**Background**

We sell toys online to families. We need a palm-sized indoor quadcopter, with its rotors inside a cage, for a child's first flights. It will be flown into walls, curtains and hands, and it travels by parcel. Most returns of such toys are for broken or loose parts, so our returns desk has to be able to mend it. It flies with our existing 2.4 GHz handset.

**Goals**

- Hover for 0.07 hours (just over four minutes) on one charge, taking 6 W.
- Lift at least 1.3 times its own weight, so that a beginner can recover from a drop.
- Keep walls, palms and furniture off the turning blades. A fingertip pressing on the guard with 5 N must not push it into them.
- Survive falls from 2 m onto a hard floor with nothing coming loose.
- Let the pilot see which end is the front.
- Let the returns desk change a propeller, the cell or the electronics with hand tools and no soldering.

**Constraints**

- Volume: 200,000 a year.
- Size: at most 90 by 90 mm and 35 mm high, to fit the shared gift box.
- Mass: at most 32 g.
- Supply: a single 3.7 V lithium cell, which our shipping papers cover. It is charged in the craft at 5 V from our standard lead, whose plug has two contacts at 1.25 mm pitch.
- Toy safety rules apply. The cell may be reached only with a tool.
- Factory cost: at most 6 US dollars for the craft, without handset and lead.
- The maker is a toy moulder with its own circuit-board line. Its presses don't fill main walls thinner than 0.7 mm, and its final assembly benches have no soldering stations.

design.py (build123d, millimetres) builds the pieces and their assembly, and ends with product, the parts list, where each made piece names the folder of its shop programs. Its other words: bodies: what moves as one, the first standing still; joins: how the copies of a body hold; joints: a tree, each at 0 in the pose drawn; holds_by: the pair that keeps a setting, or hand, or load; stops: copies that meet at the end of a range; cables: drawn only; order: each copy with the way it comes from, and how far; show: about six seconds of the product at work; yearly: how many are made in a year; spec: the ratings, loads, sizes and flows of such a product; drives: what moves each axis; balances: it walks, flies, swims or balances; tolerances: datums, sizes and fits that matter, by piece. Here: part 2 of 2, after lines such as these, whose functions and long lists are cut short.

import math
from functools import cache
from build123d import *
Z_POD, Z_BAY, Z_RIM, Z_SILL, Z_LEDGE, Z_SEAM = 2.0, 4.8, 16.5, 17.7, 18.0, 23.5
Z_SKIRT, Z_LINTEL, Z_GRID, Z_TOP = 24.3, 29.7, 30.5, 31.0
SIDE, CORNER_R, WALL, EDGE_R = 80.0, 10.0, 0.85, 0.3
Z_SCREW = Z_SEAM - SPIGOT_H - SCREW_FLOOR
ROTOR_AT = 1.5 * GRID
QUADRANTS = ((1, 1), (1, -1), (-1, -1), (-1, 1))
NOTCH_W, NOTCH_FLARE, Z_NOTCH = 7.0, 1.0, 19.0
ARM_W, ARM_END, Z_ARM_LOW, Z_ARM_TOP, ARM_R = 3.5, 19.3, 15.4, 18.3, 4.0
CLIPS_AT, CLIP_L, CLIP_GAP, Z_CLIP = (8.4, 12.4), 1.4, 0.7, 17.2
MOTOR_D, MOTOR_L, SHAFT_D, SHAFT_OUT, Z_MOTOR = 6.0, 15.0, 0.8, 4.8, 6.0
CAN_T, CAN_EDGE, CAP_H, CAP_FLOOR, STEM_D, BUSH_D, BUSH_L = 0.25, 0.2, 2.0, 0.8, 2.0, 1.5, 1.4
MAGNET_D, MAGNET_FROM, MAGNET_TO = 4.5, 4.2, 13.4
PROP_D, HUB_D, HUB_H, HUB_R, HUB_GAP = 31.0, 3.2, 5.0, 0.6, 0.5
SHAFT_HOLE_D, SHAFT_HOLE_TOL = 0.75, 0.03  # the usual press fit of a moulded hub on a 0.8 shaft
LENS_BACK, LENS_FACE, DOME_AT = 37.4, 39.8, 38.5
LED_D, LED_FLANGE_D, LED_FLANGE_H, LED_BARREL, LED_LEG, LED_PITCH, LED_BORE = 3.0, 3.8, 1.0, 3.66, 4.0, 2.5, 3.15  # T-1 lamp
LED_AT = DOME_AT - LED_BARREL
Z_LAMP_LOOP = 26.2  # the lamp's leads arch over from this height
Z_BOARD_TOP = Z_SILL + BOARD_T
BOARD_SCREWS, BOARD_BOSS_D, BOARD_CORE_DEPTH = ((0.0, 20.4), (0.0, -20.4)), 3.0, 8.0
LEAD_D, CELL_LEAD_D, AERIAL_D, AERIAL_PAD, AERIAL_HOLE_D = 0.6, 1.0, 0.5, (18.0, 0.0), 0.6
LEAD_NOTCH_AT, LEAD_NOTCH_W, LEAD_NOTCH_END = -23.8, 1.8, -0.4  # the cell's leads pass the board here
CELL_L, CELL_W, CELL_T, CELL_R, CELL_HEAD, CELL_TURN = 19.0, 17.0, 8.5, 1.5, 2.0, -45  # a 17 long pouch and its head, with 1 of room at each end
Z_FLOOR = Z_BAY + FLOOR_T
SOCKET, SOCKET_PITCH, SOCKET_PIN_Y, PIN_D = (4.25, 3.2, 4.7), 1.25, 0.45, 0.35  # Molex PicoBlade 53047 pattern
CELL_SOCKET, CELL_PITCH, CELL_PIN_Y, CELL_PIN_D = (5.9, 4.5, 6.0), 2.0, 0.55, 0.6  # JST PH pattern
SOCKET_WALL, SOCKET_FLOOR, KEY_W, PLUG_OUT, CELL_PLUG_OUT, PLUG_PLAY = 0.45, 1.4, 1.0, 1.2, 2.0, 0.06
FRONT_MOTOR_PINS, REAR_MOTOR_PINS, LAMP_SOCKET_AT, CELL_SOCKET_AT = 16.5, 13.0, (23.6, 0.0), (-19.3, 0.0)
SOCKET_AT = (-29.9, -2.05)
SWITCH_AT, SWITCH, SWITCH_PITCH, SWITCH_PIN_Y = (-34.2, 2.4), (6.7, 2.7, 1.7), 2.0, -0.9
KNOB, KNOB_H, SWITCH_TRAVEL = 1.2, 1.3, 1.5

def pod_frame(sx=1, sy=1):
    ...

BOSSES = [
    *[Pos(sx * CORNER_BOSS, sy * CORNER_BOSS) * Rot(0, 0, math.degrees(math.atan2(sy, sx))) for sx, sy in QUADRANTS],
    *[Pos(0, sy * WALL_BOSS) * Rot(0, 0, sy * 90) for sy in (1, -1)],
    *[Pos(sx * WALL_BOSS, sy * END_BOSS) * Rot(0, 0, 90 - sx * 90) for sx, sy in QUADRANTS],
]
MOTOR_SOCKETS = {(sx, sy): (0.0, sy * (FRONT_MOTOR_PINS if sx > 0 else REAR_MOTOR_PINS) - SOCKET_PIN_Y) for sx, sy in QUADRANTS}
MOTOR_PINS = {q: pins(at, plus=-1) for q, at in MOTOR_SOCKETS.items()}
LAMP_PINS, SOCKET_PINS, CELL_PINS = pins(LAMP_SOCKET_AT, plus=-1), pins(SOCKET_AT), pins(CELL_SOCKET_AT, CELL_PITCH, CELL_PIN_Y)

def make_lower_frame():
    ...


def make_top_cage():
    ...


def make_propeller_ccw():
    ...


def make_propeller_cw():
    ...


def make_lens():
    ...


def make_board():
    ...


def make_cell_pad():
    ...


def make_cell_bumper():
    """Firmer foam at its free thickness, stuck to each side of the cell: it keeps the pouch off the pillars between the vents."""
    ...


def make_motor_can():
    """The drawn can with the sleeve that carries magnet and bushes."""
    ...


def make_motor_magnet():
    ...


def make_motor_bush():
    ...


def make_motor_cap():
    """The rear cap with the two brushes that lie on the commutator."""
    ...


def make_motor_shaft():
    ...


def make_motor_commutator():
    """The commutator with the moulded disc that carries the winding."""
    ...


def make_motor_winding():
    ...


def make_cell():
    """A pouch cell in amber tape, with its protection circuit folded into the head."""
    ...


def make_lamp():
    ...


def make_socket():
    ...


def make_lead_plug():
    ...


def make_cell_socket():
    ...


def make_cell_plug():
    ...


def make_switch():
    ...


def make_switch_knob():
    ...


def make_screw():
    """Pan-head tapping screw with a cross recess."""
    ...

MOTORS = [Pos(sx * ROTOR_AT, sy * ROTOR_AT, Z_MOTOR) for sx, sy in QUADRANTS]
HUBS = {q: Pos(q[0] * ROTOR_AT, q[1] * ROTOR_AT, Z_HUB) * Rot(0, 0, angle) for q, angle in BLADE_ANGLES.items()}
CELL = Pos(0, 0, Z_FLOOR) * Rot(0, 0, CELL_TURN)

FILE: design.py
BUMPERS = [CELL * Rot(0, 0, 90 * k) * Pos(0, -side / 2, CELL_T / 2) * Rot(90, 0, 0) for k, side in enumerate((CELL_W, CELL_L) * 2)]
*LEAD_PLUGS, CELL_PLUG = (Pos(*at, Z_BOARD_TOP) * Rot(0, 180, 0) for at in (*MOTOR_SOCKETS.values(), LAMP_SOCKET_AT, CELL_SOCKET_AT))
SCREWS = [*[place * Pos(0, 0, Z_SCREW) * Rot(180, 0, 0) for place in BOSSES], *[Pos(*at, Z_BOARD_TOP) for at in BOARD_SCREWS]]

if __name__ == "__main__":
    can, magnet, bush, cap = make_motor_can(), make_motor_magnet(), make_motor_bush(), make_motor_cap()
    shaft, commutator, winding, screw = make_motor_shaft(), make_motor_commutator(), make_motor_winding(), make_screw()
    assembly = Compound(children=[
        Location() * make_lower_frame(),  # Lower frame-1
        Location() * make_top_cage(),  # Top cage-1
        *[HUBS[q] * make_propeller_cw() for q in QUADRANTS[::2]],  # Clockwise propeller
        *[HUBS[q] * make_propeller_ccw() for q in QUADRANTS[1::2]],  # Anticlockwise propeller
        *[place * can for place in MOTORS],  # Motor can
        *[place * magnet for place in MOTORS],  # Motor magnet
        *[place * Pos(0, 0, z) * bush for z in (MAGNET_FROM, MOTOR_L - BUSH_L) for place in MOTORS],  # Motor bush
        *[place * cap for place in MOTORS],  # Motor brush cap
        *[place * shaft for place in MOTORS],  # Motor shaft
        *[place * commutator for place in MOTORS],  # Motor commutator
        *[place * winding for place in MOTORS],  # Motor winding
        Pos(LENS_BACK, 0, Z_SEAM) * Rot(0, 90, 0) * make_lens(),  # Headlight lens-1
        Pos(LED_AT, 0, Z_SEAM) * Rot(0, 90, 90) * make_lamp(),  # Headlight LED-1
        Pos(0, 0, Z_SILL) * make_board(),  # Flight board-1
        Pos(*SOCKET_AT, Z_SILL) * make_socket(),  # Charging socket-1
        Pos(*SWITCH_AT, Z_SILL) * make_switch(),  # Power switch-1
        Pos(SWITCH_AT[0] + SWITCH_TRAVEL / 2, SWITCH_AT[1], Z_SILL) * make_switch_knob(),  # Switch knob-1
        *[place * make_socket() for place in LEAD_PLUGS],  # Lead socket
        *[place * make_lead_plug() for place in LEAD_PLUGS],  # Lead plug
        CELL_PLUG * make_cell_socket(),  # Cell socket-1
        CELL_PLUG * make_cell_plug(),  # Cell plug-1
        CELL * make_cell(),  # Cell-1
        *[place * make_cell_bumper() for place in BUMPERS],  # Cell bumper
        CELL * Pos(0, 0, CELL_T) * make_cell_pad(),  # Cell pad-1
        *[place * screw for place in SCREWS],  # Screw
    ])

UP, DOWN = (0, 0, 1), (0, 0, -1)
ROTORS = ("front left rotor", "front right rotor", "rear right rotor", "rear left rotor")
PROPELLERS = ("Clockwise propeller-1", "Anticlockwise propeller-1", "Clockwise propeller-2", "Anticlockwise propeller-2")
UPPER_SOCKETS, PLUGS = ([*[f"Lead {kind}-{n}" for n in range(1, 6)], f"Cell {kind}-1"] for kind in ("socket", "plug"))
CELL_BUMPERS = [f"Cell bumper-{n}" for n in range(1, len(BUMPERS) + 1)]
MOTOR_NAME = "coreless brushed DC motor 615, 3.7 V 3.5 W, 55000 rpm unloaded"
CELL_NAME = "lithium polymer cell 851717, 3.7 V 150 mAh 35C (70C for a second), with protection circuit, 19 long in all"
SWITCH_NAME = "miniature slide switch SPDT, 5 V 0.3 A"


def lead(d, colour, way, flip=(1, 1)):
    """A wire through points and directions; `flip` mirrors it into another quarter."""
    def mirrored(vector, digits):
        return [round(v * k, digits) for v, k in zip(vector, (*flip, 1))]

    return {"d": d, "finish": f"{colour} plastic", "through": [["frame", mirrored(at, 2), mirrored(Vector(heading).normalized(), 3)] for at, heading in way]}


def placed(place, way):
    return [((place * Pos(at)).position, (place * Pos(heading)).position - place.position) for at, heading in way]


def motor_leads(sx, sy):
    """From the brush cap up the pod's channel, along the arm over its bridge and under its clips, and in by the flank's notch.
    Their slack lies in a loop over the board, inside the skirt."""
    leads, x_up, z_arm, z_plug = [], -4.0, (Z_RIM + Z_CLIP) / 2, Z_BOARD_TOP + SOCKET[2] + PLUG_OUT
    for (x_pin, y_pin), colour in zip(MOTOR_PINS[sx, sy], ("red", "blue") if sx == sy else ("white", "black")):
        x_pin, y_pin = sx * x_pin, sy * y_pin
        aside, loop = math.copysign(LEAD_D / 2 + 0.02, x_pin), 3.4 if sx > 0 else 2.2
        in_pod = (
            ((-0.3, aside, Z_MOTOR), DOWN), ((x_up / 2 - 0.15, aside, Z_MOTOR - 1.85), (-1, 0, 0)), ((x_up, aside, Z_MOTOR), UP), ((x_up, aside, z_arm - 3.6), UP),
            ((x_up - 3.6, aside, z_arm), (-1, 0, 0)), ((-CLIPS_AT[1] - CLIP_L, aside, z_arm), (-1, 0, 0)), ((-ARM_END - 0.5, aside, Z_NOTCH + 1.4), (-1, 0, 0.65)),
        )
        over_board = (
            ((3.9 + aside, y_pin / 2 - 0.3 + aside, Z_SEAM), (-1, 0.6, 1.2)),
            ((x_pin + 0.3, y_pin - loop, z_plug + loop), (-0.3, 1, 0)), ((x_pin, y_pin, z_plug), DOWN),
        )
        leads.append(lead(LEAD_D, colour, [*placed(pod_frame(), in_pod), *over_board], (sx, sy)))
    return leads


def cell_leads():
    """From the cell's head along its top, into the bay's rear arm, up through the board's notch and over into the plug."""
    leads, z_plug, bend = [], Z_BOARD_TOP + CELL_SOCKET[2] + CELL_PLUG_OUT, 3.1 * CELL_LEAD_D
    for n, (pin, colour) in enumerate(zip(CELL_PINS, ("red", "black"))):
        y_top, y_arm, z_top = (n * 1.1 - 6.3) * CELL_LEAD_D, (n * 1.1 - 2.1) * CELL_LEAD_D, CELL_T + CELL_LEAD_D / 2
        x_turn, x_loop = y_top - y_arm * math.sqrt(2) + 2 * CELL_LEAD_D, pin[0] - math.sqrt(4 * bend**2 - (pin[1] - y_arm) ** 2)
        on_cell = (((CELL_L / 2 - CELL_HEAD, y_top, z_top - 0.4), (-1, 0, 0.4)), ((CELL_L / 2 - 3 * CELL_HEAD, y_top, z_top), (-1, 0, 0)), ((x_turn, y_top, z_top), (-1, 0, 0)))
        to_plug = (
            ((y_top * math.sqrt(2) - y_arm - 2 * CELL_LEAD_D, y_arm, Z_FLOOR + z_top), (-1, 0, 0)), ((LEAD_NOTCH_AT + bend, y_arm, Z_SILL - bend), (-1, 0, 0)), ((LEAD_NOTCH_AT, y_arm, Z_SILL), UP),
            ((x_loop, y_arm, z_plug), UP), (((x_loop + pin[0]) / 2, (y_arm + pin[1]) / 2, z_plug + bend), (pin[0] - x_loop, pin[1] - y_arm, 0)), ((*pin, z_plug), DOWN),
        )
        leads.append(lead(CELL_LEAD_D, colour, [*placed(CELL, on_cell), *to_plug]))
    return leads


def lamp_leads():
    """From the lamp's legs up and over into its plug. The loop lets the plug clear its socket while the lens stands in its pocket."""
    leads, z_plug, bend = [], Z_BOARD_TOP + SOCKET[2] + PLUG_OUT, 3.2 * LEAD_D
    for side, pin, colour in zip((1, -1), LAMP_PINS, ("red", "black")):
        x, y = LED_AT - LED_LEG, side * LED_PITCH / 2
        rise, fall = Vector(x - bend, y, Z_LAMP_LOOP), Vector(*pin, Z_LAMP_LOOP)
        crest = (rise + fall) / 2 + Vector(UP) * (fall - rise).length / 2
        way = (((x, y, Z_SEAM), (-1, 0, 0)), ((x - bend, y, Z_SEAM + bend), UP), (rise, UP), (crest, fall - rise), (fall, DOWN), ((*pin, z_plug), DOWN))
        leads.append(lead(LEAD_D, colour, way))
    return leads


def motor_parts(n):
    """The fixed and the turning parts of motor n."""
    fixed = [f"Motor can-{n}", f"Motor magnet-{n}", f"Motor bush-{n}", f"Motor bush-{n + 4}", f"Motor brush cap-{n}"]
    return fixed, [f"Motor shaft-{n}", f"Motor commutator-{n}", f"Motor winding-{n}"]


def rotors_turn(*turns):
    """Clockwise on one diagonal and anticlockwise on the other."""
    return {name: -sx * sy * 360 * n for name, (sx, sy), n in zip(ROTORS, QUADRANTS, turns)}


product = {
    "name": "Caged mini toy quadcopter",
    "yearly": 200000,
    "pieces": {
        "Lower frame": {"folder": "lower_frame", "material": "PP", "finish": "#1f2023 plastic"},
        "Top cage": {"folder": "top_cage", "material": "PP", "finish": "#1f2023 plastic"},
        "Clockwise propeller": {"folder": "propeller_cw", "material": "PP", "finish": "#f5260f plastic"},
        "Anticlockwise propeller": {"folder": "propeller_ccw", "material": "PP", "finish": "#f5260f plastic"},
        "Headlight lens": {"folder": "lens", "material": "PC", "finish": "clear"},
        "Flight board": {"folder": "flight_board", "material": "FR4", "finish": "black plastic"},  # black solder mask
        "Cell pad": {"folder": "cell_pad", "material": "foam", "finish": "black foam"},
        "Cell bumper": {"folder": "cell_bumper", "material": "foam", "finish": "black foam"},
        "Motor can": {"bought": MOTOR_NAME, "material": "steel", "finish": "chrome", "grams": 0.6},
        "Motor magnet": {"bought": MOTOR_NAME, "material": "neodymium", "finish": "dark grey paint", "grams": 0.8},
        "Motor bush": {"bought": MOTOR_NAME, "material": "sintered bronze", "finish": "bronze", "grams": 0.01},
        "Motor brush cap": {"bought": MOTOR_NAME, "material": "PA6", "finish": "white plastic", "grams": 0.05},  # its two brushes are metal
        "Motor shaft": {"bought": MOTOR_NAME, "material": "stainless steel 420", "finish": "stainless steel", "grams": 0.08},
        "Motor commutator": {"bought": MOTOR_NAME, "material": "PA6", "finish": "brass", "grams": 0.03},  # metal segments on a plastic disc
        "Motor winding": {"bought": MOTOR_NAME, "material": "copper", "finish": "copper", "grams": 0.22},
        "Headlight LED": {"bought": "LED 3", "finish": "#fff8dc plastic"},
        "Charging socket": {"bought": "wire-to-board socket, 2 pins at 1.25 mm, upright, 1 A", "material": "PA6", "finish": "#d8c8a0 plastic", "grams": 0.06},  # its pins are brass
        "Lead socket": {"bought": "wire-to-board socket, 2 pins at 1.25 mm, upright, keyed, 1.5 A", "material": "PA6", "finish": "#d8c8a0 plastic", "grams": 0.06},  # its pins are brass
        "Lead plug": {"bought": "crimp plug, 2 contacts at 1.25 mm, keyed, 1.5 A", "material": "PA6", "finish": "white plastic", "grams": 0.04},  # its contacts are bronze
        "Cell socket": {"bought": "battery socket, 2 solid pins at 2.0 mm, upright, keyed, 5 A", "material": "PA6", "finish": "white plastic", "grams": 0.13},  # its pins are brass
        "Cell plug": {"bought": "battery plug, 2 contacts at 2.0 mm, keyed, 5 A", "material": "PA6", "finish": "white plastic", "grams": 0.11},  # its contacts are bronze
        "Power switch": {"bought": SWITCH_NAME, "material": "steel", "finish": "zinc steel", "grams": 0.08},
        "Switch knob": {"bought": SWITCH_NAME, "material": "PA6", "finish": "black plastic", "grams": 0.01},
        "Cell": {"bought": CELL_NAME, "material": "lithium polymer", "finish": "#8a4c0a plastic", "grams": 3.8},  # a foil pouch, taped over its head
        "Screw": {"bought": "TAPPING 1.4x5", "finish": "blackened steel"},
    },
    "bodies": {
        "frame": ["Lower frame-1"],
        **{name: [*motor_parts(n)[1], propeller] for n, (name, propeller) in enumerate(zip(ROTORS, PROPELLERS), 1)},
        "knob": ["Switch knob-1"],
    },
    # A can spreads its three ribs by 0.28 on the diameter at its foot and 0.08 at its head, and three barbs snap 0.3 over its edge:
    # together they hold some 45 N. A hub is 0.02 to 0.08 tight; to change it, it is levered off against the can's face.
    # It is 4.3 deep on its shaft and 3.6 under the grid, so it stays captive in the closed cage.
    # The lamp is set in clear UV adhesive; pad and bumpers stick to the cell only. Two screws hold the board down on its bosses.
    "joins": [
        *[[f"Motor can-{n}", "Lower frame-1", how] for n in range(1, 5) for how in ("press", "snap")],
        *[[propeller, f"Motor shaft-{n}", "press"] for n, propeller in enumerate(PROPELLERS, 1)],
        ["Headlight LED-1", "Headlight lens-1", "glue"],
        *[[foam, "Cell-1", "glue"] for foam in ("Cell pad-1", *CELL_BUMPERS)],
        *[[part, "Flight board-1", "solder"] for part in ("Charging socket-1", "Power switch-1", *UPPER_SOCKETS)],
        *[[plug_copy, socket_copy, "press"] for plug_copy, socket_copy in zip(PLUGS, UPPER_SOCKETS)],
    ],
    "tolerances": {
        f"{hand} propeller": {"features": [{"at": [0, 0, HUB_H / 2], "size": [-SHAFT_HOLE_TOL, SHAFT_HOLE_TOL]}]} for hand in ("Clockwise", "Anticlockwise")
    },
    "joints": [
        *[{"name": name, "type": "hinge", "on": "frame", "moves": name, "at": [sx * ROTOR_AT, sy * ROTOR_AT, Z_MOTOR + MOTOR_L], "axis": UP} for name, (sx, sy) in zip(ROTORS, QUADRANTS)],
        {"name": "power", "type": "slide", "on": "frame", "moves": "knob", "at": [*SWITCH_AT, Z_RIM], "axis": [1, 0, 0], "range": [-SWITCH_TRAVEL, 0], "holds_by": ["Switch knob-1", "Power switch-1"]},
    ],
    "stops": [{"joint": "power", "at": end, "between": ["Switch knob-1", "Power switch-1"]} for end in (-SWITCH_TRAVEL, 0)],
    # Direct drive, estimated for a 0.95 ohm winding (0.64 mN m/A) and 0.17 ohm in cell, leads and main switch. From a cell at 3.7 V,
    # with all four running, a propeller loads its motor to 34500 rpm, 0.5 mN m and 0.85 A, and lifts 12 gf. The cage takes 18 % of that,
    # which leaves 1.4 times the weight. Hovering takes 29000 rpm and 6.8 W in all, for over four minutes. The peak is 2.3 A, for a quick correction.
    "drives": [{"joint": name, "by": [f"Motor can-{n}", f"Motor shaft-{n}"], "rated": 0.0005, "peak": 0.0015, "speed": 55000 * 6} for n, name in enumerate(ROTORS, 1)],
    "balances": True,
    # CELL+: the cell, 3.7 V, by two 26 AWG leads and a plug to J5. It gives 5.2 A for good and 10.5 A for a second; four peaks at once take 9.4 A.
    # Its own circuit cuts it off only on a short, overcharge or deep discharge. U5 charges it at 4.2 V and 0.15 A, from 5 V on the socket J6.
    # VBAT: from CELL+ through the main switch Q5. Motors: 0.85 A each, by two 30 AWG leads and a plug to J1 to J4; Q1 to Q4 switch them,
    # D1 to D4 take their flyback. All current returns through the shunt R19, by which U1 ramps the motors up and holds their sum to 4.5 A.
    # A jammed rotor adds current that the duties don't explain (1.4 A in hover): U1 then stops all four in 0.1 s, before a winding has warmed by 15 K.
    # +2V8: regulator U4, 250 mA, from VBAT; it feeds controller U1, gyro and accelerometer U2 and radio U3, and holds down to a cell of 3.0 V.
    # Stop: the slide switch SW1 carries only the 40 uA that turn Q5 on. With it off, motors, logic and lamps are all cut from the cell.
    # There are no brakes or encoders.
    # Headlight: 12 mA from VBAT (19 when the cell is full), by two leads and a plug to the socket at D9. Aerial: a quarter-wave wire on J7.
    "cables": [
        *[cable for q in QUADRANTS for cable in motor_leads(*q)],
        *cell_leads(),
        *lamp_leads(),
        lead(AERIAL_D, "white", [((*AERIAL_PAD, Z_BOARD_TOP), UP), ((*AERIAL_PAD, Z_SEAM), UP), ((AERIAL_PAD[0] - 4, 0, Z_SEAM + 4), (-1, 0, 0)), ((AERIAL_PAD[0] - 23, 0, Z_SEAM + 4), (-1, 0, 0))]),
    ],
    # Nothing is soldered in the frame: the board comes with its sockets and aerial, and motors, lamp and cell with their plugs.
    # A motor's leads lie in the pod's channel as it goes in, and are then pressed down into the arm. The cell is plugged in last, with the switch off.
    "order": [
        {"put": ["Lower frame-1"]},
        *[{"put": sum(motor_parts(n), []), "from": UP, "travel": 25} for n in range(1, 5)],
        {"group": "cell", "steps": [
            {"put": ["Cell-1"]},
            *[{"put": [name], "from": [round(v, 3) for v in Plane(place).z_dir], "travel": 5} for name, place in zip(CELL_BUMPERS, BUMPERS)],
            {"put": ["Cell pad-1"], "from": UP, "travel": 5},
        ]},
        {"put": ["@cell"], "from": UP, "travel": 25},
        {"group": "board", "steps": [
            {"put": ["Flight board-1"]},
            *[{"put": [name], "from": UP, "travel": 5} for name in UPPER_SOCKETS],
            {"put": ["Charging socket-1"], "from": DOWN, "travel": 5},
            {"put": ["Power switch-1", "Switch knob-1"], "from": DOWN, "travel": 5},
        ]},
        {"put": ["@board"], "from": UP, "travel": 20},
        {"put": [f"Screw-{n}" for n in range(len(BOSSES) + 1, len(SCREWS) + 1)], "from": UP, "travel": 15},
        {"group": "headlight", "steps": [{"put": ["Headlight lens-1"]}, {"put": ["Headlight LED-1"], "from": [-1, 0, 0], "travel": 10}]},
        {"put": ["@headlight"], "from": UP, "travel": 15},
        *[{"put": [name], "from": UP, "travel": 10} for name in PLUGS],
        {"put": list(PROPELLERS), "from": UP, "travel": 10},
        {"put": ["Top cage-1"], "from": UP, "travel": 20},
        {"put": [f"Screw-{n}" for n in range(1, len(BOSSES) + 1)], "from": DOWN, "travel": 28},
    ],
    "show": [
        {"move": {"power": -SWITCH_TRAVEL}, "seconds": 0.3},
        {"move": {"power": 0}, "seconds": 0.4},
        {"light": True, "seconds": 0.4},
        {"move": rotors_turn(2, 2, 2, 2), "seconds": 1.3},
        {"move": rotors_turn(6, 6, 6, 6), "seconds": 1.4, "steady": True},
        {"move": rotors_turn(9, 9, 11, 11), "seconds": 1.3, "steady": True},
        {"move": rotors_turn(14, 12, 16, 14), "seconds": 1.3, "steady": True},
    ],
    "spec": {"size": [SIDE + 1, SIDE, Z_TOP], "grams": 28, "volts": 3.7, "watts": 6.8, "run_hours": 0.07},
}
